**Kick-off memo: bed-straddling field robot**

Vegetable growers want to scout and weed lettuce without sending a tractor over every bed. We will build them a self-driving field robot that straddles one bed, follows it by satellite positioning, photographs the plants and carries a small weeding tool. The tool itself is not part of this job. Plan for 20 robots a year.

**Field**
- Wheel tracks are 1,840 mm apart, centre to centre. Clear a crop 450 mm high and 1,100 mm wide, also while turning.
- Turn round on a 3.5 m headland.
- Climb and hold a 10 % slope on soft soil. Travel at 1.3 m/s or more.
- Take a 350 N sideways knock at any tyre.
- Outdoors, 0 to 40 °C, with rain, dust and mud.

**Equipment**
- Tools weigh up to 15 kg and fasten over the bed's centre line with four M6 screws, 80 x 40 mm apart.
- Our receiver needs two antennas at least 2.0 m apart, on 5/8-11 mounts.
- One camera looks ahead and one behind, each at least 1.0 m above the soil.
- Run 4 h on a charge at a mean draw of 220 W. The supply is 36 V, to suit our chargers.

**Safety**
- Stop within 1 m from top speed on level ground.
- A pressed stop button, a lost computer or a lost supply must each stop the robot. The button will be slapped with up to 200 N.

**Transport**
- At most 1,800 mm long, 2,700 mm wide and 1,500 mm high, and 110 kg without a tool.

**Money and shop**
- Parts and labour should stay under €15,000 a robot.
- We are a small metalworking shop. There is no money for dies or moulds, and two fitters do all the assembly.

## Design

**What the bed and the slope ask for**

At the limit the robot weighs 110 + 15 = 125 kg, or 1,226 N. I take soft soil's rolling resistance as 10 % of weight. With a 10 % slope that makes 245 N. I choose 26 x 4 inch bicycle tyres of 365 mm radius, so each of two driven wheels needs 245 × 0.365 / 2 = 45 N·m. Mass is budgeted at 85 kg, but such estimates tend to grow, so I reckon with 94 kg. With a tool that is 109 kg and 39 N·m a wheel.

**Keeping wheels out of the crop**

A three-wheeler would run its third wheel through the lettuce, so there are four wheels in the two tracks. Four driven wheels that steer by skidding would tear up the headland, and four steered wheels need four more drives, which the cost aim rules out. I drive the two front wheels and let two casters trail. A difference in wheel speed steers the robot, and opposite speeds turn it about the middle of its drive axle.

A caster has 90 mm of trail and a 210 mm wheel radius, so it sweeps 300 mm about its swivel. That leaves 2 × (920 − 300) = 1,240 mm for the crop at any caster angle.

**One spine between two cross beams**

A closed frame needs a long member over each track and holds four wheels stiffly on uneven ground. One central spine saves a member and gives more in twist. A welded frame needs a jig. T-slot profile is sawn to length and joined on a flat table, and its slots allow adjustment.

The front beam is 80 x 80 x 2,200 mm and lies on the 80 x 80 x 1,055 mm spine. The rear beam is 40 x 80 x 2,000 mm. At the 125 kg limit about 73 % of the weight rests on the drive wheels, or 450 N each, which bends the front beam with 450 × 0.92 = 414 N·m. Counting only the lips of its upper and lower faces, about 200 mm² each and 76 mm apart, that is 27 MPa. A bump that doubles the load gives 54 MPa, which 6063-T6 carries easily, as it yields at about 170 MPa.

**Torque inside a sealed hub**

Common geared bicycle hubs have a freewheel, so they can neither reverse nor brake. A chain would run in mud. A frameless motor of 9 N·m rated and 14 N·m peak fits in the hub, but driving directly it gives a fifth of what is needed.

One planetary stage cures that. An 18-tooth sun drives three 33-tooth planets on a fixed carrier, and they turn an 84-tooth ring: 4.67 to 1. After losses the wheel has 40 N·m rated and 60 N·m peak, at 40 rpm or 1.5 m/s. Sun, planets and ring are C45 steel. Nylon planets would run quietly on little grease, but their life would be a risk, and the brakes hold the wheels through the same teeth: stripped planets would let the robot run away on a slope. At motor peak each planet takes 14 / (3 × 0.018) = 259 N. The sun's teeth are the weakest: with a form factor of 0.31 that is 259 / (12.5 × 2 × 0.31) = 33 MPa at the root, which C45 carries easily. Pressure on the flanks governs, at about 450 MPa, so the steel's hardness must be fixed and the flanks' life worked out before release. Steel planets cost noise, 1.4 kg a robot and more grease. The rotor's disc is closed, to keep that grease from the brake behind it. The planets' life must be tested, and so must the brakes after long running.

Two 6203 bearings stand 94 mm apart. The sideways knock loads each with 350 × 365 / 94 = 1.4 kN, well within their rating. The axle's flats sit in two 42CrMo4 torque arms. Peak torque over the arms' 105 mm screw pitch is 570 N, shared by both.

**Braking without lifting the tail**

I estimate the mass centre 226 mm behind the axle and 643 mm high. The casters lift when braking force reaches 226 / 643 of the weight, or 59 N·m a wheel at 94 kg. The controllers therefore limit braking and backward starts to 42 N·m. The battery stands in the rear enclosure, which keeps load on the casters.

A spring-applied brake of 8 N·m acts on each rotor and gives 37 N·m at the wheel. It closes whenever power is lost.

**Forks and casters**

The drive forks are welded from S235 tube, with legs of 30 x 30 x 2 mm. The sideways knock bends each leg by 175 N × 395 mm, which is 35 MPa. Each caster turns on a 20 mm stem of 42CrMo4 in two plastic bushes. There the knock gives 350 × 624 / 785 = 278 MPa, so mild steel would yield; 42CrMo4, quenched and tempered, bears about 750 MPa.

**Two boxes on rubber**

Electronics sit in a 300 x 300 x 205 mm box ahead of the front beam, and power in a 500 x 300 x 205 mm box behind it. Moulded boxes need tools we can't buy. These are 1.5 mm 5052 sheet, folded and welded, on rubber buffers. A gutter and foam gasket keep rain out under the lid. A fan in each lid draws air through a filter in the floor.

The stop button stands on the rear lid over a welded channel that takes the slap. Either of its two contacts, a lost heartbeat from the computer or a lost supply drops a latch. The contactor then opens and the brakes close.

**Eyes, antennas and tool**

The antennas stand at the front beam's ends, 2,240 mm apart. A mast carries the forward camera. A hinged boom stayed by two wires carries the rear one, and folds upright.

The tool hangs on a folded 6 mm bracket under the spine. At its screw row, 147 N × 108 mm on 276 mm³ gives 58 MPa.

**Making twenty a year**

Profiles are sawn and, where needed, drilled or tapped. Sheet brackets and plates are laser-cut, and folded where needed, so each keeps one thickness and open bends. Hub parts are turned, with bearing and seal seats on common axes. Caster blocks and camera housings are machined from flat bar. Vent caps and filter holders are printed in ASA, shaped to need little support. Rims, tyres, spokes, stators, magnet rings, brakes, bearings, locks, hinges and most electrics are bought; the Hall and stop boards are our own.

**Cables, building and service**

Each motor cable leaves through the axle's 7.5 mm bore to a plug on the fork leg, then lies in a slot on top of the front beam. No cable crosses a caster swivel. The boom camera's lead hangs in a loop from the spine's right side.

The fitters first load slot nuts into the profiles and build hubs and wheels, then join the frame. Forks, wheels and casters follow. Antennas and mast come next. Both mounting plates are wired on the bench and dropped into their boxes, which then go onto their trays. Boom and cables finish the work, and the battery is connected last. A drive wheel drops out downward once its nuts are loosened, its cable ties cut and its motor plug parted. Filters come off from below with two screws.

**Check against the brief**

- Track: met, 1,840 mm.
- Crop: met. The lowest point is the camera lead's loop at about 512 mm; the tool bracket is at 552 mm. The free width is 1,240 mm.
- Headland: met. The robot sweeps about 3.0 m at most, with a caster swung outward.
- Slope: torque not shown. 39 N·m against 40 rated rests on a guessed rolling resistance, which must be measured. At the full 125 kg it needs part of the peak, 45 N·m; if the motor's heating doesn't allow that for a whole climb, a stronger motor is needed. Grip on wet soil is to be tested, since the drive wheels need a friction of about 0.3.
- Holding: brake torque met, 203 N against 107 N. The planets' life is to be tested, and that no grease reaches the brakes.
- Speed: met, 1.5 m/s.
- Stopping: about 0.6 m plus the brake's delay, to be tested. Down a 10 % slope on hard ground it takes about 1.3 m.
- Sideways knock: met in stem and fork legs. Spokes, rims and the frame's screwed joints are to be tested.
- Tool: met for 15 kg of weight centred on the four M6 screws, at 58 MPa, or 116 MPa on a bump that doubles it; 5052-H32 yields at about 160 MPa. A load at the foot's end gives 92 and 184 MPa, so a tool that hangs there needs a thicker bracket. Forces from the soil are to be tested.
- Antennas: met, 2,240 mm apart on 5/8-11 bolts. Cameras: met, with the lenses above 1,130 mm at every tilt.
- Supply: met, 36 V. Running time: 900 Wh / 220 W = 4.1 h, with no reserve. An ageing pack will fall short, so a larger one must be chosen. To be tested.
- Stop functions: to be tested together with the board's firmware. Slap: met, 200 N × 278 mm / 4 on 168 mm³ gives 83 MPa in the channel, about half its yield, provided that no weld softens its middle.
- Size: met, at most about 1,585 x 2,440 x 1,340 mm, with the casters swung outward for the width and the boom upright for the height. Mass: 85 to 94 kg, to be weighed.
- Rain, mud and heat: to be tested.
- Cost: not costed, so €15,000 isn't shown; parts and hours must be added up. Bicycle wheels, stock profile, folded boxes and passive casters serve it.

One nuisance remains: with the power off the brakes are shut, so the robot must be switched on and enabled before anyone can push it freely. After a stop, the robot could thus be rolled off someone pinned by a wheel only against the brakes' 203 N and the soil's drag, or with the motors live. A label on each drive fork, right above the wheel, and the manual therefore tell helpers to lift the wheel instead: it carries about 450 N on level ground and 490 N facing down a 10 % slope, which two people can raise with no supply and the brakes shut. Rescue by a lone helper stays open: a jack must be added to the robot, and isn't in the model yet.

design.py (build123d, millimetres) builds the pieces and their assembly, and ends with product, the parts list, where each made piece names the folder of its shop programs. Its other words: bodies: what moves as one, the first standing still; joins: how the copies of a body hold; joints: a tree, each at 0 in the pose drawn; stops: copies that meet at the end of a range; couples: gears, screws, belts and cables; rolls: how it runs on the floor; cables: drawn only; order: each copy with the way it comes from, and how far; show: about six seconds of the product at work; along: threaded on before the wire is fixed; carries: the load of its use; yearly: how many are made in a year; spec: the ratings, loads, sizes and flows of such a product; drives: what moves each axis; tools: tool points with their payload; tolerances: datums, sizes and fits that matter, by piece. Part 1 of 5:

FILE: design.py
"""Row-straddling field robot: two hub-motor wheels and two casters on an I-shaped frame of T-slot profile.

x points to the rear, y to the robot's right, z up. The drive axle lies at x = 0.
"""

import math
from collections import namedtuple

from build123d import *


# ---------------------------------------------------------------- frame
TRACK = 1840
AXLE_Z = 365
FRAME_Z = 760  # underside of the front beam, top of spine and rear beam
CELL, MAST_CELL, BOOM_CELL = 40, 30, 20  # grids of the three profile series
BEAM = 2 * CELL
BEAM_X, BEAM_LENGTH = 55, 2200
SPINE_FRONT, SPINE_LENGTH = -300, 1055
SPINE_REAR, SPINE_Z = SPINE_FRONT + SPINE_LENGTH, FRAME_Z - CELL
REAR_X, REAR_LENGTH = SPINE_REAR + CELL / 2, 2000
SLOTS = (-CELL / 2, CELL / 2)  # the two grooves of an 80 mm face
CORE_THREAD = 24  # depth of the threads in the profiles' cores
Series = namedtuple("Series", "slot lip deep room side core corner void wall")
SERIES = {  # slot 8, slot 6 and slot 5 T-slot profile
    CELL: Series(slot=8, lip=4.5, deep=12.2, room=20, side=8.4, core=6.8, corner=4, void=6.6, wall=1.8),
    MAST_CELL: Series(slot=6, lip=3, deep=9.2, room=15, side=6.1, core=5, corner=3, void=4.4, wall=1.5),
    BOOM_CELL: Series(slot=5, lip=1.8, deep=6.3, room=11, side=3.4, core=4.2, corner=2, void=0, wall=1.5),
}
SlotNut = namedtuple("SlotNut", "thread length width thick edge neck rib end ball")
SLOT_NUTS = {CELL: SlotNut(8, 22, 13.5, 6.4, 4, 7.8, 1.2, 8, 3.5), MAST_CELL: SlotNut(6, 17, 10.6, 5, 3.2, 5.9, 0.9, 6, 3), BOOM_CELL: SlotNut(5, 11.5, 8, 3.7, 2.4, 4.8, 0.8, 4, 2)}
CAP_T = 3
CLEAR = {3: 3.4, 4: 4.5, 5: 5.5, 6: 6.6, 8: 9}  # ISO 273 medium clearance holes
WASHERS, SEALING_WASHER = {5: (5.3, 10, 1), 8: (8.4, 16, 1.6)}, (3.2, 7, 0.5)  # ISO 7089, and nylon
PITCH = {2: 0.45, 3: 0.5, 4: 0.7, 5: 0.8, 6: 1, 8: 1.25, 10: 1.5}
BRACKET_T, PLATE_T = 3, 5
EDGE_BREAK, FINE_BREAK = 0.5, 0.3  # chamfers on the cut edges that a hand meets, where a piece isn't tumbled; the finer one on lids and profiles
GUSSET_WIDTH, GUSSET_REACH, GUSSET_HOLES, GUSSET_RIB_AT = 100, 85, (30, 65), 42
CORNER_LEG, CORNER_HOLE = 63, 35
FRONT_PLATE = (300, 90)
HANGER_X, HANGER_WIDTH, HANGER_DROP, HANGER_FOOT, HANGER_TOP, HANGER_HOLE, HANGER_T = 417, 64, 128, 140, 55, 33, 6
TOOL_X, TOOL_HOLES = -75, (80, 40)  # four M6 screws hold a tool to the bracket's foot
LOOP_X, LOOP_Z = (266, 545), 515  # the boom camera's cable hangs in a loop under the bracket
CLIP, CLIP_H = 12, 5  # cable clips: base and height of the eye
STRAP_Y, STRAP_WIDTH, STRAP_T, POST_STRAP_Z = 748, 25, 1.5, 960
TIE_MOUNT, TIE_MOUNT_Y = (19, 25, 5), -1081
ANTENNA_Y, ANTENNA_D, ANTENNA_RIM, ANTENNA_HEIGHT = 1120, 160, 35, 58
ANTENNA_STUD, ANTENNA_SCREW_Y, ANTENNA_SOCKET = 15.875, 1050, 52  # 5/8-11 survey mount

# ---------------------------------------------------------------- drive forks
DROPOUT_GAP = 135  # fat-bike dropout spacing
ARM_T, ARM_WIDTH, ARM_LENGTH, ARM_HOLES, ARM_NOSE, ARM_LEAD_IN = 8, 30, 190, (60, 165), 20, 2
LEG, LEG_WALL, LEG_BOTTOM = 30, 2, 30  # the leg ends this far above the axle
FORK_GAP, FORK_TOP = DROPOUT_GAP + 2 * ARM_T, FRAME_Z + BEAM
CROWN_WALL, CROWN_SCREW_Y, CROWN_ACCESS = 3, 52, 15
FORK_RIB = 24
CROWN_PLATE, CROWN_PLATE_T, DRAIN = (70, 140), 6, 5  # backing plate and drain hole in the crown
LIFT_LABEL = (80, 60, 0.5)  # between the access holes in the crown's front wall
LEG_SLEEVE = (6.4, 10, LEG)  # carries each screw's head through to the leg's inner wall
MOTOR_PLUG, MOTOR_PLUG_Z, MOTOR_PLUG_X, MOTOR_LEAD = (12, 76), 640, -9, 6.5  # the plug passes the axle nut
TIE, PLUG_TIES, LEAD_TIE_Z = (4.8, 1.2), (-22, 22), 562

# ---------------------------------------------------------------- spoked wheels; z runs along the axle, outboard
Wheel = namedtuple("Wheel", "radius tyre_width bead rim_width bed pairs hole_r hole_angle flange_z flange_t rim_offset run_out")  # run_out: of the slanted countersinks, over the rim bed
DRIVE = Wheel(radius=AXLE_Z, tyre_width=100, bead=559, rim_width=80, bed=269, pairs=9, hole_r=109, hole_angle=3, flange_z=26.5, flange_t=4, rim_offset=13, run_out=1.5)
CASTER = Wheel(radius=210, tyre_width=52, bead=305, rim_width=32, bed=143, pairs=5, hole_r=21, hole_angle=18, flange_z=26, flange_t=3, rim_offset=0, run_out=0.2)
RIM_WALL, RIM_FLANGE, VALVE_HOLE = 2.5, 6.5, 8.5
TAPE_T, TAPE_LIFT = 0.8, 2  # the rim tape lies over the nipples' heads
CASING, TUBE_WALL, KNOB_HEIGHT, KNOB_PITCHES = 2.5, 1, 4, 48
KNOB_ROWS = ((0, 11, 0), (19, 10, 0.5), (39, 11, 0), (60, 10, 0.5))  # degrees from the crown, width, stagger
SPOKE_D, SPOKE_HOLE, SPOKE_HEAD, SPOKE_ELBOW = 2, 2.8, 4, 2
NIPPLE_D, NIPPLE_LENGTH, NIPPLE_HEAD, NIPPLE_HOLE, NIPPLE_SINK = 4, 12, 6.5, 4.5, 7

# ---------------------------------------------------------------- hub motor
SHELL_D, SHELL_HALF, FLANGE_R = 202, 33, 117
COVER_D, COVER_SCREW_R, COVER_SCREWS, COVER_RIM = 204, 97, 6, 37
COVER_STEPS = ((178, 41), (150, 45), (112, 49))  # diameter and height of each ring of the cover
BOSS_D, BOSS_Z = 56, 62
MODULE, SUN_TEETH, PLANET_TEETH, RING_TEETH, BACKLASH = 2, 18, 33, 84, 0.15
PLANET_R = MODULE * (SUN_TEETH + PLANET_TEETH) / 2
PLANET_ANGLES = (0, 120, 240)
RING_D, SHELL_BORE, GEAR_Z, GEAR_TOP, PLANET_WIDTH = 184, 178, 11, 25, 13
SPIGOT_D, SPIGOT_Z, O_RING, O_RING_Z = 186, 26, 2, 29.5  # the sealing bore is a step wider than the ring gear's knurl
HUB_BEARING, ROTOR_BEARING, SMALL_BEARING = (17, 40, 12), (20, 32, 7), (12, 28, 8)  # 6203, 6804, 6001
HUB_BEARING_Z, ROTOR_BEARING_Z, PLANET_BEARING_Z = 41, -12, 13.5
SHIM = (17, 24, 1)  # DIN 988 rings, picked so that the stack on the axle is 0 to 0.1 shorter than the covers' shoulders are apart
SEAL, SEAL_Z = (22, 35, 7), 60.5
AXLE_HALF, AXLE_THREAD, AXLE_FLATS, AXLE_BORE, AXLE_COLLAR = 91, 14, 10, 7.5, 30  # M14 x 1.5 with 10 mm flats, nuts at 40 N m
AXLE_SHOULDER, AXLE_BORE_END, WINDOW_Z, WINDOW = 67, -34, -32, (12, 7)
STATOR_SEAT, STATOR_SEAT_Z = 25, -24
KEY, KEY_Z, KEY_SHAFT, KEY_HUB = (14, 6), 32.2, 3.5, 2.8  # two keys DIN 6885 A 6 x 6 x 14
BORE_CLIP_GROOVE, BORE_CLIP_T = (29.4, 1.3), 1.2  # DIN 472 28
STATOR_D, STATOR_BORE, STATOR_Z, STACK, COIL_HEAD, STATOR_SLOTS = 154, 90, -18, 16, 5, 24
DOWEL, DOWEL_R, DOWEL_Z, DOWEL_ANGLE = (3, 6), 41.5, -4.5, 180  # ISO 2338; it clocks the stator's keyway to the Hall board
AIR_GAP, MAGNET_T, POLES, YOKE_D, YOKE_Z = 0.5, 3, 20, 167, (-22, 8)
YOKE_BORE = STATOR_D + 2 * (AIR_GAP + MAGNET_T)
SUN_SHANK, SUN_BORE, SLEEVE_D = 30, 24, 23
CARRIER_D, CARRIER_T, CARRIER_HUB, PIN_D, CIRCLIP_GROOVE = 122, 7, 36, 10, (11.5, 1.1)
HALL_Z, HALL_R, HALL_HALF_ANGLE, HALL_SCREWS, HALL_SCREW_R = -25, (34, 82), 56, (-40, 40), 38
BRAKE_D, BRAKE_BORE, BRAKE_Z, BRAKE_LENGTH, BRAKE_PLATE_T = 82, 43, -16, 19, 2  # spring-applied, between stator carrier and rotor
BRAKE_DISC, BRAKE_GAP, BRAKE_SCREW_R, BRAKE_SCREWS, BRAKE_THREAD, BRAKE_LEAD = (68, 3), 0.1, 28, (60, 180, 300), 6, (22, 6)  # the lead's angle and hole
ROTOR_HUB, ROTOR_FLATS = 41, 37  # four flats drive the brake's disc
BOARD_T = 1.6
# The press seats that carry the drive's torque are knurled, and are drawn smooth
PRESS, WIDE_PRESS, RING_FIT, PEG_FIT = 0.04, 0.09, 0.02, 0.08  # interference on the diameter: small seats, large seats, outer rings (N7), the end caps' pegs

# ---------------------------------------------------------------- casters
CASTER_SWIVEL, TRAIL, CASTER_GAP = 10, 90, 100  # 100 mm bicycle hub spacing
BLOCK_WIDTH, BLOCK_HEIGHT, BLOCK_SCREW_Y, BLOCK_SCREW_Z = 84, 56, 27, (17, 36)
BLOCK_Z = FRAME_Z - BEAM - BLOCK_HEIGHT
# The stem is fast in the block, and the fork turns on it in two bushes, at the top and the bottom of its box
STEM_D, STEM_PLAY, STEM_FLOAT, STEM_HEAD, STEM_SINK, STEM_THREAD, STEM_WASHER = 20, 0.08, 0.3, (26, 4), (28, 5), (8, 16), (8.4, 24, 2)  # M8 in its end, ISO 7093 washer
SWIVEL_BUSH, BUSH_FLANGE, COLLAR_T, CROWN_SPAN = (22, 20), (28, 1.5), 2.5, 160  # outside and length; over both crowns
CASTER_TOP, CASTER_BOTTOM = BLOCK_Z - COLLAR_T - BUSH_FLANGE[1], 195
CASTER_LEG, CASTER_LEG_WALL, CASTER_LEG_GAP, CASTER_CROWN_T = 25, 2, 90, 25
WEB_T, WEB_HEIGHT, WEB_ARCH = 1.5, 170, 16
DROPOUT_T, DROPOUT_HEIGHT, DROPOUT_NOSE = 4, 55, 18
CASTER_HUB_HALF, CASTER_HUB_D, CASTER_FLANGE_D, CASTER_AXLE_HALF, CASTER_THREAD = 36, 34, 52, 68, 10

# ---------------------------------------------------------------- enclosures
FRONT_BOX, REAR_BOX = (-142, 300), (352, 500)  # middle and length
BOX_WIDTH, BOX_HEIGHT, SHEET = 300, 205, 1.5
BUFFER_D, BUFFER_H, BUFFER_INSET = 25, 20, 30
BOX_Z = FRAME_Z + PLATE_T + BUFFER_H
LID_SKIRT, LID_GAP, LID_OVER = 20, 4, 4
LEDGE_Z, LEDGE, UPSTAND_Z = BOX_HEIGHT - LID_SKIRT - LID_GAP, 10, BOX_HEIGHT - 5  # rain gutter under the lid
GASKET_T, GASKET_WIDTH = 5, 10
HINGE, HINGE_T, HINGE_HOLE, HINGE_INSET, HINGE_Z = 40, 5.5, 12.5, 70, LEDGE_Z + LID_GAP / 2
LOCK_D, LOCK_GRIP, LOCK_CAM, LOCK_CAM_T, LOCK_Y = 19, LID_SKIRT + LID_GAP + SHEET, 35, 4, -111
LOCK_FLANGE, LOCK_SQUARE = 40, 7
HOOK_LOCKS, HOOK_LOCK_Z = {"rear lock": (1, -60), "middle lock": (-1, 10)}, 163  # one in each end wall of the rear enclosure: its end, and its place across that wall
HOOK, CATCH_FOOT, CATCH_WIDTH, CATCH_BAR = (16, 22), 22, 24, 6  # HOOK: inner and outer radius of its finger
GRIP, GRIP_Y, GRIP_DROP, GRIP_CORNER = (12, 50), -108, 24, 4  # a lip for the fingers on each lid's rear skirt
STIFFENER, LID_CLIPS, LID_CLIP_Y = (50, 250, 15), {"front": (-25, -125), "rear": (40, -68)}, 103
RUBBER_T, RUBBER_GAP = 1, 0.8  # flat gaskets, free and clamped
GLAND_PLATE, GLAND_PLATE_T, GLAND_Z = (250, 76), 2, 104
GLAND_Y, GLAND_SCREWS = (-92, -16, 20, 56, 92), (78, 60, 4, 2)  # the two plates face each other, so that the three inner glands stand 40 aside; pitches and counts
FOAM_T, GASKET_SPACER = 3, (4.3, 8, 2)  # closed-cell foam, squeezed down to the spacers
GLAND_D, GLAND_HEX, GLAND_HEIGHT, GLAND_BORE = 20, 24, 23, 7.5  # split glands: a made-up lead's plug passes the hole and the nut
GLAND_OPENING, SIDE_GLANDS = (214, 40), [(x, 100) for x in (-100, -62, -24)]
VENT_D, VENT_HEIGHT, FRONT_VENT_X, REAR_VENT_X = 100, 28, 87, -167
FAN, FAN_T, FAN_PITCH, FAN_BORE = 60, 15, 50, 57
INLET, INLET_SLOTS, INLET_Y = (60, 4), 5, 80
FILTER, FILTER_T, FILTER_GAP, FILTER_WALL, FILTER_SCREW_X = (80, 56), 5, 3.5, 2, 47  # its holder comes off from below, through the tray
STOP_X, STOP_HEAD, STOP_RISE, STOP_TRAVEL, STOP_D = -27, 60, 54, 5, 22  # 22 mm panel hole
ISOLATOR, ISOLATOR_D, ISOLATOR_PITCH, ISOLATOR_ON = (-10, 122), 50, 54, 90
WHIP, WHIP_HEIGHT, WHIP_STUD = (5, 78), 235, 16
BUTTON, SOCKET, PANEL_D, BUTTON_DEPTH, SOCKET_DEPTH = (-70, 120), (-20, 120), 19, 30, 24  # enable button and charge socket on the right wall
TRAY_SCREW_INSET, STAY_X, STAY_Y = 50, 407, 195  # the stays pass 12 mm from the enclosure's corners
SPACER_H, DECK_T, DECK_WIDTH, DECK_INSET = 10, 5, 268, 16  # the mounting plates
DECK_Z = SHEET + SPACER_H + DECK_T
BATTERY, BATTERY_X, BATTERY_STRAP, BATTERY_FOOT = (160, 220, 115), 125, 120, 20
PAD, PAD_T, PAD_SQUEEZE, BATTERY_STOP, BATTERY_STOP_HOLES = (140, 60), 5, 1.6, (60, 22), (18, 15)
BATTERY_SOCKET, BATTERY_SOCKET_AT, POLE_PITCH, PLUG_H, HALL_PLUG = (14, 28), (-55, -85), 11, 10, 36
STOP_PLUGS = {"supply": (-43, 35), "enable": (55, 22), "stop": (38, 35), "fan": (-55, 22), "heartbeat": (-55, -2), "drives": (-55, -19),
              "left brake": (-44, -35), "coil": (-30, -35), "right brake": (-16, -35), "precharge": (40, -34)}
STOP_BOARD, STOP_BOARD_AT, STOP_BOARD_HOLES, STANDOFF = (122, 82), (-62, -6), (57, 74, 3, 2), 8  # pitches and counts
# Bought units with a flange at each end in y: where they stand on the plate, and their fins, terminal studs and pairs of sockets.
Unit = namedtuple("Unit", "size places fins studs sockets", defaults=(0, 0, 0))
FLANGE, FLANGE_T, STUD_H, SOCKET_H, SOCKET_ROWS = 12, 3, 8, 6, 0.76
REAR_UNITS = {"Motor controller": Unit((60, 86, 28), ((-162, -70), (-162, 70)), fins=6, sockets=3),
              "Contactor": Unit((44, 48, 58), ((-92, -90),), studs=2), "Fuse holder": Unit((26, 52, 24), ((-25, -90),), studs=2),
              "Converter": Unit((74, 66, 32), ((-84, 84),), fins=7, sockets=3), "Precharge resistor": Unit((16, 50, 16), ((-20, 84),), studs=2),
              "Minus bar": Unit((20, 70, 16), ((-212, 0),), studs=4), "Branch fuse": Unit((16, 40, 20), ((10, -36), (10, 36)), studs=2),
              "Precharge fuse": Unit((16, 40, 20), ((-54, -90),), studs=2)}
FRONT_UNITS = {"Computer": Unit((110, 170, 55), ((-55, 0),), fins=10, sockets=6), "Satellite receiver": Unit((70, 90, 30), ((50, -66),), sockets=2),
               "Router": Unit((70, 90, 28), ((50, 66),), sockets=2), "Inertial sensor": Unit((30, 36, 20), ((114, 0),), sockets=1)}

# ---------------------------------------------------------------- mast, boom and cameras
POST_X, POST_Y, POST_Z, POST_SCREWS = SPINE_FRONT - PLATE_T - MAST_CELL / 2, 105, (668, 1200), (690, 740)
TOP_BAR_Z, MAST_ARM_Z, MAST_ARM_LENGTH = POST_Z[1] - MAST_CELL / 2, 1068, 130
BRACE_SET_BACK, BRACE_SCREW = 23, 18  # from a post's middle to the brace's end, and from there to its screw
BRACE_RUN = TOP_BAR_Z - MAST_ARM_Z - BRACE_SET_BACK
MAST_ANGLE, MAST_ANGLE_T, MAST_ANGLE_HOLE = 42, 4, 24
THIN, FRICTION_T, WAVE_WASHER = 2, 2, (5.3, 10, 0.5)  # DIN 137, drawn pressed flat
CAMERA_PIVOT, CAMERA_TILT, TILT_RANGE, CRADLE_FLOOR, CRADLE_SCREWS = (-446, 1134), 45, (0, 60), 995, (2, 26)
CAMERA, CAMERA_HEEL, CAMERA_CLAMP, CAMERA_WINDOW = (172, 72, 40), 12, 25, (76, 24)
CAMERA_END, CAMERA_WALL, CAMERA_FLOOR, CAMERA_GLAND, MODULE_SCREWS, CAMERA_MODULE = 15, 8, 5, 56, 45, (90, 25, 25)  # the floor carries the module's heat out
CAMERA_VENT, CAMERA_VENT_AT = (6, 0.75), (-62, 16)  # M6 x 0.75
SIDE_THREAD, FACE_THREAD, FACE_SCREWS = 10.5, 8, (40, CAMERA[1] - CAMERA_WALL, 5, 2)  # depths of the M5 and M3; pitches and counts
USB_SHELL, USB_GRIP, USB_Z, USB_LEAD = (8.25, 2.4, 6.65), (17, 12, 8), 18, 5  # USB Type-C, angled
SENSOR_X, SENSOR_Z, SENSOR_D, SENSOR_T, SENSOR_WEB, SENSOR_SCREW_Y, ADAPTER_Z = -370, 1240, 80, 8, 44, 11, 1130
BOOM_PIVOT, BOOM_ANGLE, BOOM_FOLD, BOOM_Y, BOOM_LENGTH, BOOM_TAIL, BOOM_CLAMP = (665, 745), 53, 40, 106, 592, 40, 28
BOOM_CAMERA, BOOM_STAY, BOOM_CRADLE_X, CORNER_PLATE = 517, 490, (-30, 20), (70, 30)  # the first two along the bar, from the pivot
TURNBUCKLE, EYE_HEIGHT, FERRULE, FERRULE_AT = 105, 14, (2, 6, 24), (70, 25)  # from the eye bolt and from the turnbuckle

LOW, HIGH = (Align.CENTER, Align.CENTER, Align.MIN), (Align.CENTER, Align.CENTER, Align.MAX)
UP, DOWN, FORWARD, BACK, LEFT, RIGHT = (0, 0, 1), (0, 0, -1), (-1, 0, 0), (1, 0, 0), (0, -1, 0), (0, 1, 0)


# ================================================================ sketches that several pieces use
def polar(radius, degrees):
    return radius * math.cos(math.radians(degrees)), radius * math.sin(math.radians(degrees))


def grid(x_pitch, y_pitch, x=0, y=0):
    return [(x + i * x_pitch / 2, y + j * y_pitch / 2) for i in (-1, 1) for j in (-1, 1)]


def pattern(x_pitch, y_pitch, columns, rows, x=0, y=0):
    return [(x + x_pitch * (i - (columns - 1) / 2), y + y_pitch * (j - (rows - 1) / 2)) for i in range(columns) for j in range(rows)]


def stepped(start, *steps, lead=0.5, bore=False):
    """The (r, z) line of a shaft or bore from z = start through steps of (diameter, end), with a lead-in on each open edge."""
    out, line = -1 if bore else 1, []
    for k, (d, end) in enumerate(steps):
        for z, way, other in ((start, 1, k - 1), (end, -1, k + 1)):
            drop = out * (d - steps[other][0]) / 2 if 0 <= other < len(steps) else math.inf
            c = min(lead, drop / 3)
            line += [(d / 2, z)] if drop <= 0 else [(d / 2, z + way * lead)] if drop < 0.1 else [(d / 2 - out * c, z), (d / 2, z + way * c)][::way]
        start = end
    return line


def half_section(outside, inside=None):
    """The sketch that is revolved about z; both lines rise in z."""
    with BuildSketch(Plane.XZ) as section:
        Polygon(*outside, *(inside or [(0, outside[0][1]), (0, outside[-1][1])])[::-1], align=None)
    return section.sketch


def bend_radius(t):
    return t if t < 3 else t + 1 if t < 6 else 1.5 * t


def folded(plane, middle, t):
    """The section of a sheet that is folded square at each corner of its middle line."""
    points = [Vector(*p) for p in middle]
    ways = [(b - a).normalized() for a, b in zip(points, points[1:])]
    normals = [Vector(-w.Y, w.X) * (t / 2) for w in ways]
    shifts = [normals[0], *(a + b for a, b in zip(normals, normals[1:])), normals[-1]]
    left, right = ([p + s * side for p, s in zip(points, shifts)] for side in (1, -1))
    with BuildSketch(plane) as section:
        Polygon(*right, *left[::-1], align=None)
        for k in range(1, len(points) - 1):
            inner, outer = (left, right) if ways[k - 1].cross(ways[k]).Z > 0 else (right, left)
            fillet(section.vertices().sort_by_distance(inner[k])[0], bend_radius(t))
            fillet(section.vertices().sort_by_distance(outer[k])[0], bend_radius(t) + t)
    return section.sketch


def profile_section(cell, across=1, high=1):
    s, w, h = SERIES[cell], cell * across, cell * high
    floor = s.room / 2 - (s.deep - s.side)
    groove = [(s.slot / 2, 1), (s.slot / 2, -s.lip), (s.room / 2, -s.lip), (s.room / 2, -s.side), (floor, -s.deep)]
    xs, ys = ([cell * (k - (n - 1) / 2) for k in range(n)] for n in (across, high))
    faces = [Location((x, side * h / 2), 90 - 90 * side) for x in xs for side in (1, -1)] + [Location((side * w / 2, y), -90 * side) for y in ys for side in (1, -1)]
    with BuildSketch() as section:
        RectangleRounded(w, h, s.corner)
        with Locations(*faces):
            Polygon(*[(-u, v) for u, v in groove], *groove[::-1], align=None, mode=Mode.SUBTRACT)
        with GridLocations(cell, cell, across, high):
            Circle(s.core / 2, mode=Mode.SUBTRACT)
        if s.void:
            with GridLocations(w - 2 * s.wall - s.void, h - 2 * s.wall - s.void, 2, 2):
                RectangleRounded(s.void, s.void, s.corner - s.wall, mode=Mode.SUBTRACT)
        neck, waist, knee = (cell - s.room) / 2 - s.wall, cell / 2 - s.core / 2 - 2 * s.wall + 0.5, s.side + s.wall / 2
        for cells, span, turn in ((high, w, 0), (across, h, 90)):  # the hollow between neighbouring cells
            if cells > 1:
                side = [(span / 2 - s.wall, neck), (span / 2 - knee, neck), (span / 2 - knee - (waist - neck), waist)]
                side += [(-u, v) for u, v in side[::-1]]
                Polygon(*side, *[(-u, -v) for u, v in side], align=None, rotation=turn, mode=Mode.SUBTRACT)
    return section.sketch


def tube_section(w, h, wall):
    with BuildSketch() as section:
        RectangleRounded(w, h, wall + 1)
        RectangleRounded(w - 2 * wall, h - 2 * wall, 1, mode=Mode.SUBTRACT)
    return section.sketch


def gear_section(teeth, z, inner=False):
    """Involute teeth of 20 degrees with one on +x; inner: the room that a ring gear's teeth leave."""
    pitch_r = MODULE * teeth / 2
    base = pitch_r * math.cos(math.radians(20))
    root, tip = (pitch_r - 0.9 * MODULE, pitch_r + 1.25 * MODULE) if inner else (pitch_r - 1.25 * MODULE, pitch_r + MODULE)
    unwound = lambda r: math.degrees(math.tan(math.acos(base / r)) - math.acos(base / r))
    half = 90 / teeth + math.degrees(BACKLASH / 2 / pitch_r) * (1 if inner else -1) + unwound(pitch_r)
    low = max(base, root)
    flank = [(r, half - unwound(r)) for r in (low + (tip - low) * (k / 5) ** 1.5 for k in range(6))]
    with BuildSketch(Plane.XY.offset(z)) as section:
        with BuildLine():
            for at in (360 * k / teeth for k in range(teeth)):
                for side in (-1, 1):
                    Spline(*[polar(r, at + side * a) for r, a in flank])
                    if root < base:
                        Line(polar(root, at + side * half), polar(base, at + side * half))
                ThreePointArc(polar(tip, at - flank[-1][1]), polar(tip, at), polar(tip, at + flank[-1][1]))
                ThreePointArc(polar(root, at + flank[0][1]), polar(root, at + 180 / teeth), polar(root, at + 360 / teeth - flank[0][1]))
        make_face()
    return section.sketch


def plate_section(corners, radius, holes=()):
    """A flat outline with round corners and holes of (x, y, diameter)."""
    with BuildSketch() as section:
        Polygon(*corners, align=None)
        if radius:
            fillet(section.vertices(), radius)
        for x, y, d in holes:
            with Locations((x, y)):
                Circle(d / 2, mode=Mode.SUBTRACT)
    return section.sketch


def corners(x0, x1, y0, y1):
    return [(x0, y0), (x1, y0), (x1, y1), (x0, y1)]


def end_outlines(part, *ends):
    """The outer edges at the lower (0) or upper (-1) end of a length of stock."""
    return [edge for end in ends for edge in part.faces().sort_by(Axis.Z)[end].outer_wire().edges()]


# ================================================================ frame
def make_front_beam():
    with BuildPart() as beam:
        extrude(profile_section(CELL, 2, 2), amount=BEAM_LENGTH / 2, both=True)
    return beam.part


def make_spine():
    with BuildPart() as spine:
        extrude(profile_section(CELL, 2, 2), amount=SPINE_LENGTH / 2, both=True)
        chamfer(end_outlines(spine, 0, -1), FINE_BREAK)
        with Locations(*[(x, y, end * (SPINE_LENGTH - CORE_THREAD) / 2) for x, y in grid(CELL, CELL) for end in (-1, 1)]):
            Cylinder(8 / 2, CORE_THREAD, mode=Mode.SUBTRACT)  # M8 in the cores
    return spine.part


def make_rear_beam():
    with BuildPart() as beam:
        extrude(profile_section(CELL, 1, 2), amount=REAR_LENGTH / 2, both=True)
        with Locations(Plane.YZ), GridLocations(CELL, CELL, 2, 2):  # for the screws into the spine
            Cylinder(CLEAR[8] / 2, CELL, mode=Mode.SUBTRACT)
    return beam.part


def angle_bracket(down, out, width, holes_down, holes_out):
    """A folded angle with its heel on the x axis, one leg down and one along y."""
    t = BRACKET_T
    with BuildPart() as bracket:
        extrude(folded(Plane.YZ, [(t / 2, -down), (t / 2, -t / 2), (out, -t / 2)], t), amount=width / 2, both=True)
        fillet(bracket.edges().filter_by(Axis.Y).group_by(Axis.Z)[0] + bracket.edges().filter_by(Axis.Z).group_by(Axis.Y)[-1], 4)
        with Locations(Plane.XZ), Locations(*[(x, -z) for x in SLOTS for z in holes_down]):
            Cylinder(CLEAR[8] / 2, 4 * t, mode=Mode.SUBTRACT)
        with Locations(*[(x, y) for x in SLOTS for y in holes_out]):
            Cylinder(CLEAR[8] / 2, 4 * t, mode=Mode.SUBTRACT)
    return bracket.part


def make_spine_gusset():
    return angle_bracket(BEAM, GUSSET_REACH, GUSSET_WIDTH, [CELL + s for s in SLOTS], GUSSET_HOLES)


def make_gusset_rib():
    out, down, clip = GUSSET_REACH - 2 * BRACKET_T, BEAM - 2 * BRACKET_T, 6
    with BuildPart() as rib:
        extrude(plate_section([(0, -clip), (0, -down), (clip, -down), (out, -clip), (out, 0), (clip, 0)], 0), amount=BRACKET_T)
    return rib.part


def make_corner_bracket():
    return angle_bracket(CORNER_LEG, CORNER_LEG, BEAM, [CORNER_HOLE], [CORNER_HOLE])


def make_front_plate():
    width, height = FRONT_PLATE
    holes = [(x, y, CLEAR[8]) for x, y in grid(CELL, CELL)] + [(side * POST_Y, z - SPINE_Z, CLEAR[6]) for side in (-1, 1) for z in POST_SCREWS]
    with BuildPart() as plate:
        extrude(plate_section(corners(-width / 2, width / 2, CELL - height, CELL), 5, holes), amount=PLATE_T)
    return plate.part


def make_hanging_bracket():
    t = HANGER_T
    with BuildPart() as bracket:
        extrude(folded(Plane.XZ, [(HANGER_TOP, -t / 2), (0, -t / 2), (0, t / 2 - HANGER_DROP), (-HANGER_FOOT, t / 2 - HANGER_DROP)], t), amount=HANGER_WIDTH / 2, both=True)
        upright = bracket.edges().filter_by(Axis.Z).group_by(Axis.X)
        fillet(upright[0] + upright[-1], 5)
        with Locations(*[(HANGER_HOLE, y) for y in SLOTS]):
            Cylinder(CLEAR[8] / 2, 4 * t, mode=Mode.SUBTRACT)
        with Locations((TOOL_X, 0, -HANGER_DROP)), GridLocations(*TOOL_HOLES, 2, 2):
            Cylinder(CLEAR[6] / 2, 4 * t, mode=Mode.SUBTRACT)
    return bracket.part


def make_antenna_plate():
    back = ANTENNA_SCREW_Y - ANTENNA_Y
    holes = [(0, 0, ANTENNA_STUD + 0.625)] + [(x, back, CLEAR[8]) for x in SLOTS]
    with BuildPart() as plate:
        extrude(plate_section([(-CELL, back - 20), (CELL, back - 20), (CELL, -20), (20, 24), (-20, 24), (-CELL, -20)], 6, holes), amount=PLATE_T)
    return plate.part


# ================================================================ drive forks
def make_fork_leg():
    """z = 0 is the axle's height."""
    with BuildPart() as leg:
        extrude(Pos(Z=LEG_BOTTOM) * tube_section(LEG, LEG, LEG_WALL), amount=FORK_TOP - AXLE_Z - LEG_BOTTOM)
        with Locations(Plane.XZ), Locations(*[(0, z) for z in ARM_HOLES]):
            Cylinder(CLEAR[6] / 2, LEG, align=LOW, mode=Mode.SUBTRACT)
            Cylinder(LEG_SLEEVE[1] / 2 + 0.25, LEG, align=HIGH, mode=Mode.SUBTRACT)  # the sleeves pass the outer wall
    return leg.part


def make_fork_crown():
    with BuildPart() as crown:
        extrude(tube_section(LEG, BEAM, CROWN_WALL), amount=FORK_GAP / 2, both=True)
        chamfer(end_outlines(crown, 0, -1), EDGE_BREAK)
        with Locations(Plane.YZ), GridLocations(CELL, 2 * CROWN_SCREW_Y, 2, 2):
            Cylinder(CLEAR[8] / 2, LEG, align=LOW, mode=Mode.SUBTRACT)
            Cylinder(CROWN_ACCESS / 2, LEG, align=HIGH, mode=Mode.SUBTRACT)  # the screws' heads pass the front wall
        chamfer([wire.edge() for wire in crown.faces().sort_by(Axis.X)[0].inner_wires()], EDGE_BREAK)
        with Locations(Plane.XZ):
            Cylinder(DRAIN / 2, BEAM, align=HIGH, mode=Mode.SUBTRACT)
    return crown.part


def make_crown_plate():
    """It spreads the screws' pull to the corners of the crown's tube"""
    (height, length), holes = CROWN_PLATE, [(*p, CLEAR[8]) for p in grid(2 * CROWN_SCREW_Y, CELL)]
    with BuildPart() as plate:
        extrude(plate_section(corners(-length / 2, length / 2, -height / 2, height / 2), 3, holes), amount=CROWN_PLATE_T)
    return plate.part


def make_fork_rib():
    with BuildPart() as rib:
        extrude(plate_section([(0, -4), (0, -FORK_RIB), (3, -FORK_RIB), (FORK_RIB, -3), (FORK_RIB, 0), (4, 0)], 0), amount=BRACKET_T)
    return rib.part


def make_torque_arm():
    """The axle's flats rise into its slot, as into a bicycle's dropout."""
    half, play = AXLE_FLATS / 2 + 0.1, 0.2
    with BuildSketch() as slot:
        with Locations((-play, 0)):
            Circle(AXLE_THREAD / 2 + play)
        Rectangle(2 * AXLE_THREAD, 2 * half, mode=Mode.INTERSECT)
        side = [(0, half), (2 * ARM_LEAD_IN - ARM_NOSE, half), (-ARM_NOSE, half + ARM_LEAD_IN)]
        Polygon(*side, *[(x, -y) for x, y in side[::-1]], align=None)
    with BuildPart() as arm:
        extrude(plate_section(corners(-ARM_NOSE, ARM_LENGTH, -ARM_WIDTH / 2, ARM_WIDTH / 2), 4), amount=ARM_T)
        extrude(slot.sketch, amount=ARM_T, mode=Mode.SUBTRACT)
        with Locations(*[(x, 0) for x in ARM_HOLES]):
            Cylinder(6 / 2, ARM_T, align=LOW, mode=Mode.SUBTRACT)  # M6
    return arm.part


# ================================================================ rims and lacing
Spoke = namedtuple("Spoke", "outer head seat hole way")


def lacing(wheel):
    """One-cross lacing. Each spoke: where its head bears, the way through the flange, the point on the rim bed and the way there."""
    spokes, pitch = [], 360 / wheel.pairs
    for side in (1, -1):
        for k in range(wheel.pairs):
            for turn in (1, -1):
                middle, outer = side * (pitch / 8 + k * pitch), turn > 0
                face = wheel.flange_z + (0 if outer else wheel.flange_t)
                head = Vector(*polar(wheel.hole_r, middle + side * turn * wheel.hole_angle), side * face)
                hole = Vector(0, 0, side * turn)
                seat = Vector(*polar(wheel.bed + RIM_WALL, middle + side * turn * 0.75 * pitch), side * wheel.rim_offset)
                elbow = head + hole * (wheel.flange_t + (3 if outer else 1.6))
                spokes.append(Spoke(outer, head, seat, (elbow - head), (seat - elbow).normalized()))
    return spokes


def rim_line(wheel):
    """The section as (r, z): a well for the spokes, two bead seats and two flanges."""
    half, seat, bed = wheel.rim_width / 2, wheel.bead / 2, wheel.bed
    well = half - 8 - wheel.rim_width / 10
    hub_side = [(bed, well + 1), (seat - RIM_WALL - 1, well + 6), (seat - RIM_WALL - 2, half), (seat + RIM_FLANGE, half)]
    tyre_side = [(seat + RIM_FLANGE, half - RIM_WALL), (seat, half - RIM_WALL), (seat, well + 4.5), (bed + RIM_WALL, well)]
    line = hub_side + tyre_side
    return line + [(r, -z) for r, z in line[::-1]]


def valve_angle(wheel):
    return 180 - 180 % (360 / wheel.pairs) + 180 / wheel.pairs


def rim(wheel):
    """A stock single-wall bicycle rim."""
    over = wheel.run_out + 1
    with BuildPart() as hoop:
        with BuildSketch(Plane.XZ):
            Polygon(*rim_line(wheel), align=None)
        revolve(axis=Axis.Z)
        with Locations(*[Plane(s.seat, z_dir=s.way) for s in lacing(wheel)]):
            Cylinder(NIPPLE_HOLE / 2, 10, mode=Mode.SUBTRACT)
            with Locations((0, 0, over)):
                Cone(NIPPLE_HOLE / 2, NIPPLE_SINK / 2 + over, (NIPPLE_SINK - NIPPLE_HOLE) / 2 + over, align=HIGH, mode=Mode.SUBTRACT)
        with Locations(Plane(polar(wheel.bed, valve_angle(wheel)), z_dir=polar(1, valve_angle(wheel)))):
            Cylinder(VALVE_HOLE / 2, 10, mode=Mode.SUBTRACT)
    return hoop.part


def make_drive_rim():
    return rim(DRIVE)


def make_caster_rim():
    return rim(CASTER)


def rim_tape(wheel):
    (seat, wide), (floor, narrow) = rim_line(wheel)[6:8]
    edge = [(floor + h, narrow + (wide - narrow) * h / (seat - floor)) for h in (TAPE_LIFT, TAPE_LIFT + TAPE_T)]
    with BuildPart() as tape:
        with BuildSketch(Plane.XZ):
            Polygon(*edge, *[(r, -z) for r, z in edge[::-1]], align=None)
        revolve(axis=Axis.Z)
        with Locations(Plane(polar(floor, valve_angle(wheel)), z_dir=polar(1, valve_angle(wheel)))):
            Cylinder(VALVE_HOLE / 2, 10, mode=Mode.SUBTRACT)
    return tape.part


def flange_holes(wheel, side):
    return [(s.head.X, s.head.Y) for s in lacing(wheel) if s.head.Z * side > 0]


# ================================================================ hub motor; all its pieces share the wheel's coordinates
SHELL_WAIST, SHELL_THREAD = 188, 10
SHELL_OUTSIDE = stepped(-SHELL_HALF, (SHELL_D, -DRIVE.flange_z - DRIVE.flange_t), (2 * FLANGE_R, -DRIVE.flange_z), (SHELL_D, -17), (SHELL_WAIST, GEAR_Z - 6),
                        (SHELL_D, DRIVE.flange_z), (2 * FLANGE_R, DRIVE.flange_z + DRIVE.flange_t), (SHELL_D, SHELL_HALF), lead=0.3)
SHELL_INSIDE = stepped(-SHELL_HALF, (SPIGOT_D, -GEAR_TOP), (SHELL_BORE, GEAR_Z), (RING_D, GEAR_TOP), (SPIGOT_D, SHELL_HALF), lead=0.8, bore=True)
COVER_SCREW_AT = [polar(COVER_SCREW_R, 360 * (k + 0.5) / COVER_SCREWS) for k in range(COVER_SCREWS)]


def flange_section(side):
    with BuildSketch() as section:
        RegularPolygon(FLANGE_R, DRIVE.pairs, rotation=side * 45 / DRIVE.pairs)
        fillet(section.vertices(), 12)
    return section.sketch


def make_hub_shell():
    with BuildPart() as shell:
        revolve(half_section(SHELL_OUTSIDE, SHELL_INSIDE), Axis.Z)
        for side in (1, -1):
            with BuildSketch(Plane.XY.offset(side * DRIVE.flange_z)):
                Circle(FLANGE_R + 1)
                add(flange_section(side), mode=Mode.SUBTRACT)
                with Locations(*flange_holes(DRIVE, side)):
                    Circle(SPOKE_HOLE / 2)
            extrude(amount=side * DRIVE.flange_t, mode=Mode.SUBTRACT)
            for z in (DRIVE.flange_z, DRIVE.flange_z + DRIVE.flange_t):
                face = shell.faces().filter_by(Plane.XY).sort_by(lambda f: abs(f.center().Z - side * z))[0]
                chamfer(face.outer_wire().edges(), EDGE_BREAK)
            with Locations(*[Plane((x, y, side * SHELL_HALF), z_dir=(0, 0, -side)) for x, y in COVER_SCREW_AT]):
                Cylinder(4 / 2, SHELL_THREAD, align=LOW, mode=Mode.SUBTRACT)  # M4
                Cylinder(3.3 / 2, SHELL_THREAD + 2.5, align=LOW, mode=Mode.SUBTRACT)
    return shell.part


O_RING_GROOVE = (SPIGOT_D - 1.55 * O_RING, 1.35 * O_RING)  # floor diameter and width
COVER_OUTSIDE = stepped(SPIGOT_Z, (SPIGOT_D - 0.06, SHELL_HALF), (COVER_D, COVER_RIM), *COVER_STEPS, (BOSS_D, BOSS_Z), lead=1)
COVER_INSIDE = [(SPIGOT_D / 2 - 6, SPIGOT_Z), (SPIGOT_D / 2 - 7, SHELL_HALF + 1), (COVER_STEPS[1][0] / 2 - 3, COVER_STEPS[0][1] - 3), (COVER_STEPS[2][0] / 2, HUB_BEARING_Z),
                *stepped(HUB_BEARING_Z, (HUB_BEARING[1] - RING_FIT, HUB_BEARING_Z + HUB_BEARING[2]), (SEAL[1], SEAL_Z), (SEAL[0] + 3, BOSS_Z), bore=True)]


def make_hub_cover():
    with BuildPart() as cover:
        revolve(half_section(COVER_OUTSIDE, COVER_INSIDE), Axis.Z)
        with BuildSketch(Plane.XY.offset(O_RING_Z)):
            Circle(SPIGOT_D / 2 + 1)
            Circle(O_RING_GROOVE[0] / 2, mode=Mode.SUBTRACT)
        extrude(amount=O_RING_GROOVE[1] / 2, both=True, mode=Mode.SUBTRACT)
        with Locations(*[(x, y, SHELL_HALF) for x, y in COVER_SCREW_AT]):
            Cylinder(CLEAR[4] / 2, COVER_RIM - SHELL_HALF, align=LOW, mode=Mode.SUBTRACT)
    return cover.part


KEY_FLOOR = ROTOR_BEARING[0] / 2 - KEY_SHAFT
AXLE_OUTSIDE = stepped(-AXLE_HALF, (AXLE_THREAD, -AXLE_SHOULDER), (HUB_BEARING[0], SHIM[2] - HUB_BEARING_Z), (AXLE_COLLAR, STATOR_SEAT_Z),
                       (STATOR_SEAT + PRESS, ROTOR_BEARING_Z), (ROTOR_BEARING[0], HUB_BEARING_Z - 0.5), (HUB_BEARING[0], AXLE_SHOULDER), (AXLE_THREAD, AXLE_HALF), lead=1)


def make_hub_axle():
    with BuildPart() as axle:
        revolve(half_section(AXLE_OUTSIDE), Axis.Z)
        with Locations((0, 0, -AXLE_HALF)):  # the cable's way
            Cylinder(AXLE_BORE / 2, AXLE_HALF + AXLE_BORE_END, align=LOW, mode=Mode.SUBTRACT)
        with Locations(*[(side * (AXLE_FLATS / 2 + 2), 0, end * (AXLE_SHOULDER + AXLE_HALF) / 2) for side in (-1, 1) for end in (-1, 1)]):
            Box(4, AXLE_THREAD, AXLE_HALF - AXLE_SHOULDER, mode=Mode.SUBTRACT)
        for side, floor, z, size in ((1, -AXLE_BORE / 2, WINDOW_Z, WINDOW), (1, KEY_FLOOR, KEY_Z, KEY), (-1, -KEY_FLOOR, KEY_Z, KEY)):
            with BuildSketch(Plane.YZ.offset(floor)), Locations((0, z)):
                SlotOverall(*size, rotation=90)
            extrude(amount=side * AXLE_COLLAR, mode=Mode.SUBTRACT)
    return axle.part


def bush(outside, inside):
    with BuildPart() as part:
        revolve(half_section(outside, inside), Axis.Z)
    return part.part


SPACER_OUTSIDE = stepped(HUB_BEARING_Z + HUB_BEARING[2], (SEAL[0], BOSS_Z + 1), (SEAL[1], DROPOUT_GAP / 2), lead=0.6)
SPACER_INSIDE = stepped(HUB_BEARING_Z + HUB_BEARING[2], (HUB_BEARING[0] + 0.1, DROPOUT_GAP / 2), lead=0.3, bore=True)
ROTOR_STEP = ROTOR_BEARING_Z + 2 * ROTOR_BEARING[2]
SLEEVE_OUTSIDE = stepped(ROTOR_STEP, (SLEEVE_D, GEAR_TOP), lead=0.2)
SLEEVE_INSIDE = stepped(ROTOR_STEP, (ROTOR_BEARING[0] + 0.1, GEAR_TOP), lead=0.3, bore=True)


def make_axle_spacer():
    return bush(SPACER_OUTSIDE, SPACER_INSIDE)


def make_rotor_sleeve():
    return bush(SLEEVE_OUTSIDE, SLEEVE_INSIDE)


STATOR_CARRIER_OUTSIDE = stepped(HALL_Z, (STATOR_BORE + 5, STATOR_Z), (STATOR_BORE + WIDE_PRESS, STATOR_Z + STACK))
STATOR_CARRIER_INSIDE = stepped(HALL_Z, (2 * HALL_R[0] - 2, STATOR_SEAT_Z), (STATOR_SEAT, BRAKE_Z), (BRAKE_D + 0.1, STATOR_Z + STACK), bore=True)
BRAKE_SCREW_AT, BRAKE_LEAD_AT = [polar(BRAKE_SCREW_R, a) for a in BRAKE_SCREWS], polar(BRAKE_SCREW_R, BRAKE_LEAD[0])
STATOR_HOLES = [(*p, CLEAR[4]) for p in BRAKE_SCREW_AT] + [(*BRAKE_LEAD_AT, BRAKE_LEAD[1])]
DOWEL_PLANE = Plane((*polar(DOWEL_R, DOWEL_ANGLE), DOWEL_Z), z_dir=polar(1, DOWEL_ANGLE))


def make_stator_carrier():
    with BuildPart() as carrier:
        revolve(half_section(STATOR_CARRIER_OUTSIDE, STATOR_CARRIER_INSIDE), Axis.Z)
        for x, y, d in STATOR_HOLES:
            with Locations((x, y, HALL_Z)):
                Cylinder(d / 2, STACK, align=LOW, mode=Mode.SUBTRACT)
        with Locations(*[(*polar(HALL_SCREW_R, a), HALL_Z) for a in HALL_SCREWS]):
            Cylinder(3 / 2, STACK, align=LOW, mode=Mode.SUBTRACT)  # M3
        with Locations(DOWEL_PLANE):
            Cylinder(DOWEL[0] / 2, 2 * DOWEL[1], mode=Mode.SUBTRACT)
    return carrier.part


ROTOR_WEB = YOKE_Z[1] - 3
ROTOR_OUTSIDE = stepped(ROTOR_BEARING_Z, (ROTOR_HUB, ROTOR_WEB - 1), (YOKE_BORE + WIDE_PRESS, YOKE_Z[1]), (YOKE_D, GEAR_Z - 1.5), (SUN_SHANK + 8, GEAR_Z))
ROTOR_INSIDE = stepped(ROTOR_BEARING_Z, (ROTOR_BEARING[1] - RING_FIT, ROTOR_STEP), (SUN_SHANK, GEAR_Z), bore=True)
FLATS_TOP = BRAKE_Z + BRAKE_LENGTH


def make_rotor_disc():
    """Its web is closed, to keep the gears' grease from the brake"""
    with BuildPart() as disc:
        revolve(half_section(ROTOR_OUTSIDE, ROTOR_INSIDE), Axis.Z)
        with BuildSketch(Plane.XY.offset(FLATS_TOP)):
            Circle(ROTOR_HUB)
            Rectangle(ROTOR_FLATS, ROTOR_FLATS, mode=Mode.SUBTRACT)
        extrude(amount=ROTOR_BEARING_Z - FLATS_TOP, mode=Mode.SUBTRACT)
    return disc.part


SUN_OUTSIDE = stepped(ROTOR_STEP + 0.5, (SUN_SHANK + PRESS, GEAR_Z), (MODULE * (SUN_TEETH + 2), GEAR_TOP - 1), lead=0.4)
SUN_INSIDE = stepped(ROTOR_STEP + 0.5, (SUN_BORE, GEAR_TOP - 1), lead=0.3, bore=True)


def outer_gear(outside, inside, teeth, z0, z1):
    with BuildPart() as gear:
        revolve(half_section(outside, inside), Axis.Z)
        with BuildSketch(Plane.XY.offset(z0)):
            Circle(MODULE * teeth)
            add(gear_section(teeth, 0), mode=Mode.SUBTRACT)
        extrude(amount=z1 - z0, mode=Mode.SUBTRACT)
    return gear.part


def make_sun_gear():
    return outer_gear(SUN_OUTSIDE, SUN_INSIDE, SUN_TEETH, GEAR_Z, GEAR_TOP - 1)


PLANET_Z, BORE_CLIP_Z = GEAR_Z + 0.5, PLANET_BEARING_Z + SMALL_BEARING[2]
PLANET_OUTSIDE = stepped(PLANET_Z, (MODULE * (PLANET_TEETH + 2), PLANET_Z + PLANET_WIDTH), lead=0.4)
PLANET_INSIDE = stepped(PLANET_Z, (SMALL_BEARING[1] - 4, PLANET_BEARING_Z), (SMALL_BEARING[1] - RING_FIT, PLANET_Z + PLANET_WIDTH), bore=True)


def make_planet_gear():
    with BuildPart() as gear:
        add(outer_gear(PLANET_OUTSIDE, PLANET_INSIDE, PLANET_TEETH, PLANET_Z, PLANET_Z + PLANET_WIDTH))
        with Locations((0, 0, BORE_CLIP_Z)):  # DIN 472 groove
            Cylinder(BORE_CLIP_GROOVE[0] / 2, BORE_CLIP_GROOVE[1], align=LOW, mode=Mode.SUBTRACT)
    return gear.part


RING_OUTSIDE = stepped(GEAR_Z, (RING_D + WIDE_PRESS, GEAR_TOP), lead=0.6)


def make_ring_gear():
    with BuildPart() as ring:
        revolve(half_section(RING_OUTSIDE), Axis.Z)
        extrude(gear_section(RING_TEETH, GEAR_Z, inner=True), amount=GEAR_TOP - GEAR_Z, mode=Mode.SUBTRACT)
    return ring.part


CARRIER_OUTSIDE = stepped(GEAR_TOP, (CARRIER_D, GEAR_TOP + CARRIER_T), (CARRIER_HUB, HUB_BEARING_Z - 1), (SLEEVE_D + 1, HUB_BEARING_Z))
CARRIER_INSIDE = stepped(GEAR_TOP, (ROTOR_BEARING[0] + 0.02, HUB_BEARING_Z), lead=0.3, bore=True)
CARRIER_WINDOWS = [(*polar(39, a + 60), 32) for a in PLANET_ANGLES]


def make_planet_carrier():
    with BuildPart() as carrier:
        revolve(half_section(CARRIER_OUTSIDE, CARRIER_INSIDE), Axis.Z)
        with BuildSketch(Plane.XY.offset(GEAR_TOP)):
            Rectangle(ROTOR_BEARING[0] + 2 * KEY_HUB, KEY[1])
            for x, y, d in CARRIER_WINDOWS + [(*polar(PLANET_R, a), PIN_D) for a in PLANET_ANGLES]:
                with Locations((x, y)):
                    Circle(d / 2)
        extrude(amount=HUB_BEARING_Z - GEAR_TOP, mode=Mode.SUBTRACT)
    return carrier.part


PIN_OUTSIDE = stepped(PLANET_BEARING_Z - 2.3, (SMALL_BEARING[0], PLANET_BEARING_Z + SMALL_BEARING[2]), (16, GEAR_TOP), (PIN_D + PRESS, GEAR_TOP + CARRIER_T), lead=0.4)


def make_planet_pin():
    with BuildPart() as pin:
        revolve(half_section(PIN_OUTSIDE), Axis.Z)
        with BuildSketch(Plane.XY.offset(PLANET_BEARING_Z)):  # DIN 471 groove
            Circle(SMALL_BEARING[0])
            Circle(CIRCLIP_GROOVE[0] / 2, mode=Mode.SUBTRACT)
        extrude(amount=-CIRCLIP_GROOVE[1], mode=Mode.SUBTRACT)
    return pin.part

def make_hall_board():
    (inner, outer), a = HALL_R, HALL_HALF_ANGLE
    with BuildPart() as board:
        with BuildSketch():
            with BuildLine():
                ThreePointArc(polar(outer, -a), (outer, 0), polar(outer, a))
                Line(polar(outer, a), polar(inner, a))
                ThreePointArc(polar(inner, a), (inner, 0), polar(inner, -a))
                Line(polar(inner, -a), polar(outer, -a))
            make_face()
            with Locations(*[polar(HALL_SCREW_R, a) for a in HALL_SCREWS]):
                Circle(3.2 / 2, mode=Mode.SUBTRACT)
        extrude(amount=BOARD_T)
    return board.part


# ================================================================ casters
STEM_GRIP = BLOCK_HEIGHT - STEM_SINK[1]
BLOCK_SCREWS = [(side * BLOCK_SCREW_Y, z) for side in (-1, 1) for z in BLOCK_SCREW_Z]


def make_caster_block():
    with BuildPart() as block:
        Box(CELL, BLOCK_WIDTH, BLOCK_HEIGHT, align=LOW)
        Cylinder(STEM_D / 2, BLOCK_HEIGHT, align=LOW, mode=Mode.SUBTRACT)
        with Locations((0, 0, STEM_GRIP)):
            Cylinder(STEM_SINK[0] / 2, STEM_SINK[1], align=LOW, mode=Mode.SUBTRACT)
        chamfer(block.edges().filter_by(GeomType.CIRCLE).filter_by(lambda e: e.radius < STEM_D / 2 + 1).sort_by(Axis.Z)[-1], 0.5)
        with Locations(Plane.YZ), Locations(*BLOCK_SCREWS):
            Cylinder(CLEAR[6] / 2, CELL, mode=Mode.SUBTRACT)
    return block.part


def make_caster_plate():
    holes = [(y, z, CLEAR[6]) for y, z in BLOCK_SCREWS] + [(y, z, CLEAR[8]) for y, z in grid(CELL, CELL, 0, SPINE_Z - BLOCK_Z)]
    with BuildPart() as plate:
        extrude(plate_section(corners(-BLOCK_WIDTH / 2, BLOCK_WIDTH / 2, 0, BLOCK_HEIGHT + BEAM), 4, holes), amount=PLATE_T)
    return plate.part


STEM_END = BLOCK_Z + STEM_GRIP - CASTER_TOP + CROWN_SPAN + STEM_FLOAT  # the stem has z = 0 under its head, and hangs downward
STEM_OUTSIDE = stepped(-STEM_HEAD[1], (STEM_HEAD[0], 0), (STEM_D + PRESS, STEM_GRIP), (STEM_D - STEM_PLAY, STEM_END), lead=1)
COLLAR_OUTSIDE, COLLAR_INSIDE = stepped(-COLLAR_T, (BUSH_FLANGE[0], 0), lead=0.3), stepped(-COLLAR_T, (STEM_D + 0.1, 0), lead=0.3, bore=True)


def make_caster_stem():
    d, depth = STEM_THREAD
    with BuildPart() as stem:
        revolve(half_section(STEM_OUTSIDE), Axis.Z)
        with Locations((0, 0, STEM_END)):
            Cylinder(d / 2, depth, align=HIGH, mode=Mode.SUBTRACT)  # M8
            Cylinder(6.8 / 2, depth + 3, align=HIGH, mode=Mode.SUBTRACT)
    return stem.part


def make_stem_collar():
    return bush(COLLAR_OUTSIDE, COLLAR_INSIDE)


def make_swivel_bush(flanged):
    """z = 0 is the crown's face."""
    (d, length), (flange, t) = SWIVEL_BUSH, BUSH_FLANGE
    start, steps = (-t, [(flange, 0), (d, length)]) if flanged else (0, [(d, length)])
    return bush(stepped(start, *steps, lead=0.3), stepped(start, (STEM_D, length), lead=0.3, bore=True))


def make_caster_leg():
    with BuildPart() as leg:
        extrude(tube_section(CASTER_LEG, CASTER_LEG, CASTER_LEG_WALL), amount=CASTER_TOP - CASTER_BOTTOM)
    return leg.part


def make_caster_crown():
    with BuildPart() as crown:
        Box(CASTER_LEG, CASTER_LEG_GAP, CASTER_CROWN_T, align=LOW)
        Cylinder(SWIVEL_BUSH[0] / 2, CASTER_CROWN_T, align=LOW, mode=Mode.SUBTRACT)
        chamfer(crown.edges().filter_by(GeomType.CIRCLE).sort_by(Axis.Z)[0], 0.3)
    return crown.part


def make_caster_web():
    half, gap, low = (CASTER_LEG_GAP + CASTER_LEG) / 2, CASTER_LEG_GAP / 2, -WEB_HEIGHT - WEB_ARCH
    side = [(gap - WEB_ARCH, -WEB_HEIGHT), (gap, low), (half, low), (half, 0)]
    with BuildPart() as web:
        extrude(plate_section(side + [(-x, y) for x, y in side[::-1]], 2), amount=WEB_T)
    return web.part


def make_caster_dropout():
    """The origin is the wheel's centre."""
    front, low, slot = CASTER_LEG / 2 - TRAIL, CASTER_BOTTOM + 3 - CASTER.radius, CASTER_THREAD + 0.3
    with BuildPart() as dropout:
        with BuildSketch() as flat:
            Polygon((front, low), (front + 35, low), (-25, -DROPOUT_NOSE), (DROPOUT_NOSE, -DROPOUT_NOSE), (DROPOUT_NOSE, low + DROPOUT_HEIGHT), (front, low + DROPOUT_HEIGHT), align=None)
            fillet(flat.vertices().filter_by_position(Axis.X, front + 1, TRAIL), 6)
            with Locations((0, -DROPOUT_NOSE)):
                SlotCenterToCenter(2 * DROPOUT_NOSE, slot, rotation=90, mode=Mode.SUBTRACT)
        extrude(amount=DROPOUT_T)
    return dropout.part


CASTER_SEAT = CASTER_HUB_HALF - SMALL_BEARING[2]
CASTER_HUB_OUTSIDE = stepped(-CASTER_HUB_HALF, (CASTER_HUB_D, -CASTER.flange_z - CASTER.flange_t), (CASTER_FLANGE_D, -CASTER.flange_z), (CASTER_HUB_D - 4, CASTER.flange_z),
                             (CASTER_FLANGE_D, CASTER.flange_z + CASTER.flange_t), (CASTER_HUB_D, CASTER_HUB_HALF), lead=0.3)
CASTER_HUB_INSIDE = stepped(-CASTER_HUB_HALF, (SMALL_BEARING[1] - RING_FIT, -CASTER_SEAT), (22, CASTER_SEAT), (SMALL_BEARING[1] - RING_FIT, CASTER_HUB_HALF), bore=True)
CASTER_AXLE_OUTSIDE = stepped(-CASTER_AXLE_HALF, (CASTER_THREAD, 2 - CASTER_GAP / 2), (SMALL_BEARING[0], -CASTER_SEAT), (15, CASTER_SEAT), (SMALL_BEARING[0], CASTER_GAP / 2 - 2),
                              (CASTER_THREAD, CASTER_AXLE_HALF), lead=1)
CASTER_SPACER_OUTSIDE = stepped(CASTER_HUB_HALF, (17, CASTER_HUB_HALF + 1), (22, CASTER_GAP / 2), lead=0.4)
CASTER_SPACER_INSIDE = stepped(CASTER_HUB_HALF, (SMALL_BEARING[0] + 0.1, CASTER_GAP / 2), lead=0.3, bore=True)


def make_caster_hub():
    with BuildPart() as hub:
        revolve(half_section(CASTER_HUB_OUTSIDE, CASTER_HUB_INSIDE), Axis.Z)
        with Locations(*[(x, y, side * (CASTER.flange_z + CASTER.flange_t / 2)) for side in (1, -1) for x, y in flange_holes(CASTER, side)]):
            Cylinder(SPOKE_HOLE / 2, CASTER.flange_t, mode=Mode.SUBTRACT)
    return hub.part


def make_caster_axle():
    return bush(CASTER_AXLE_OUTSIDE, None)


def make_caster_spacer():
    return bush(CASTER_SPACER_OUTSIDE, CASTER_SPACER_INSIDE)


# ================================================================ enclosures; the origin is the middle of the floor's underside
def buffers(box):
    return grid(box[1] - 2 * BUFFER_INSET, BOX_WIDTH - 2 * BUFFER_INSET)


def tray_screws(box):
    return grid(box[1] - 2 * TRAY_SCREW_INSET, CELL)


def hinge_places(box):
    return [side * (box[1] / 2 - HINGE_INSET) for side in (-1, 1)]
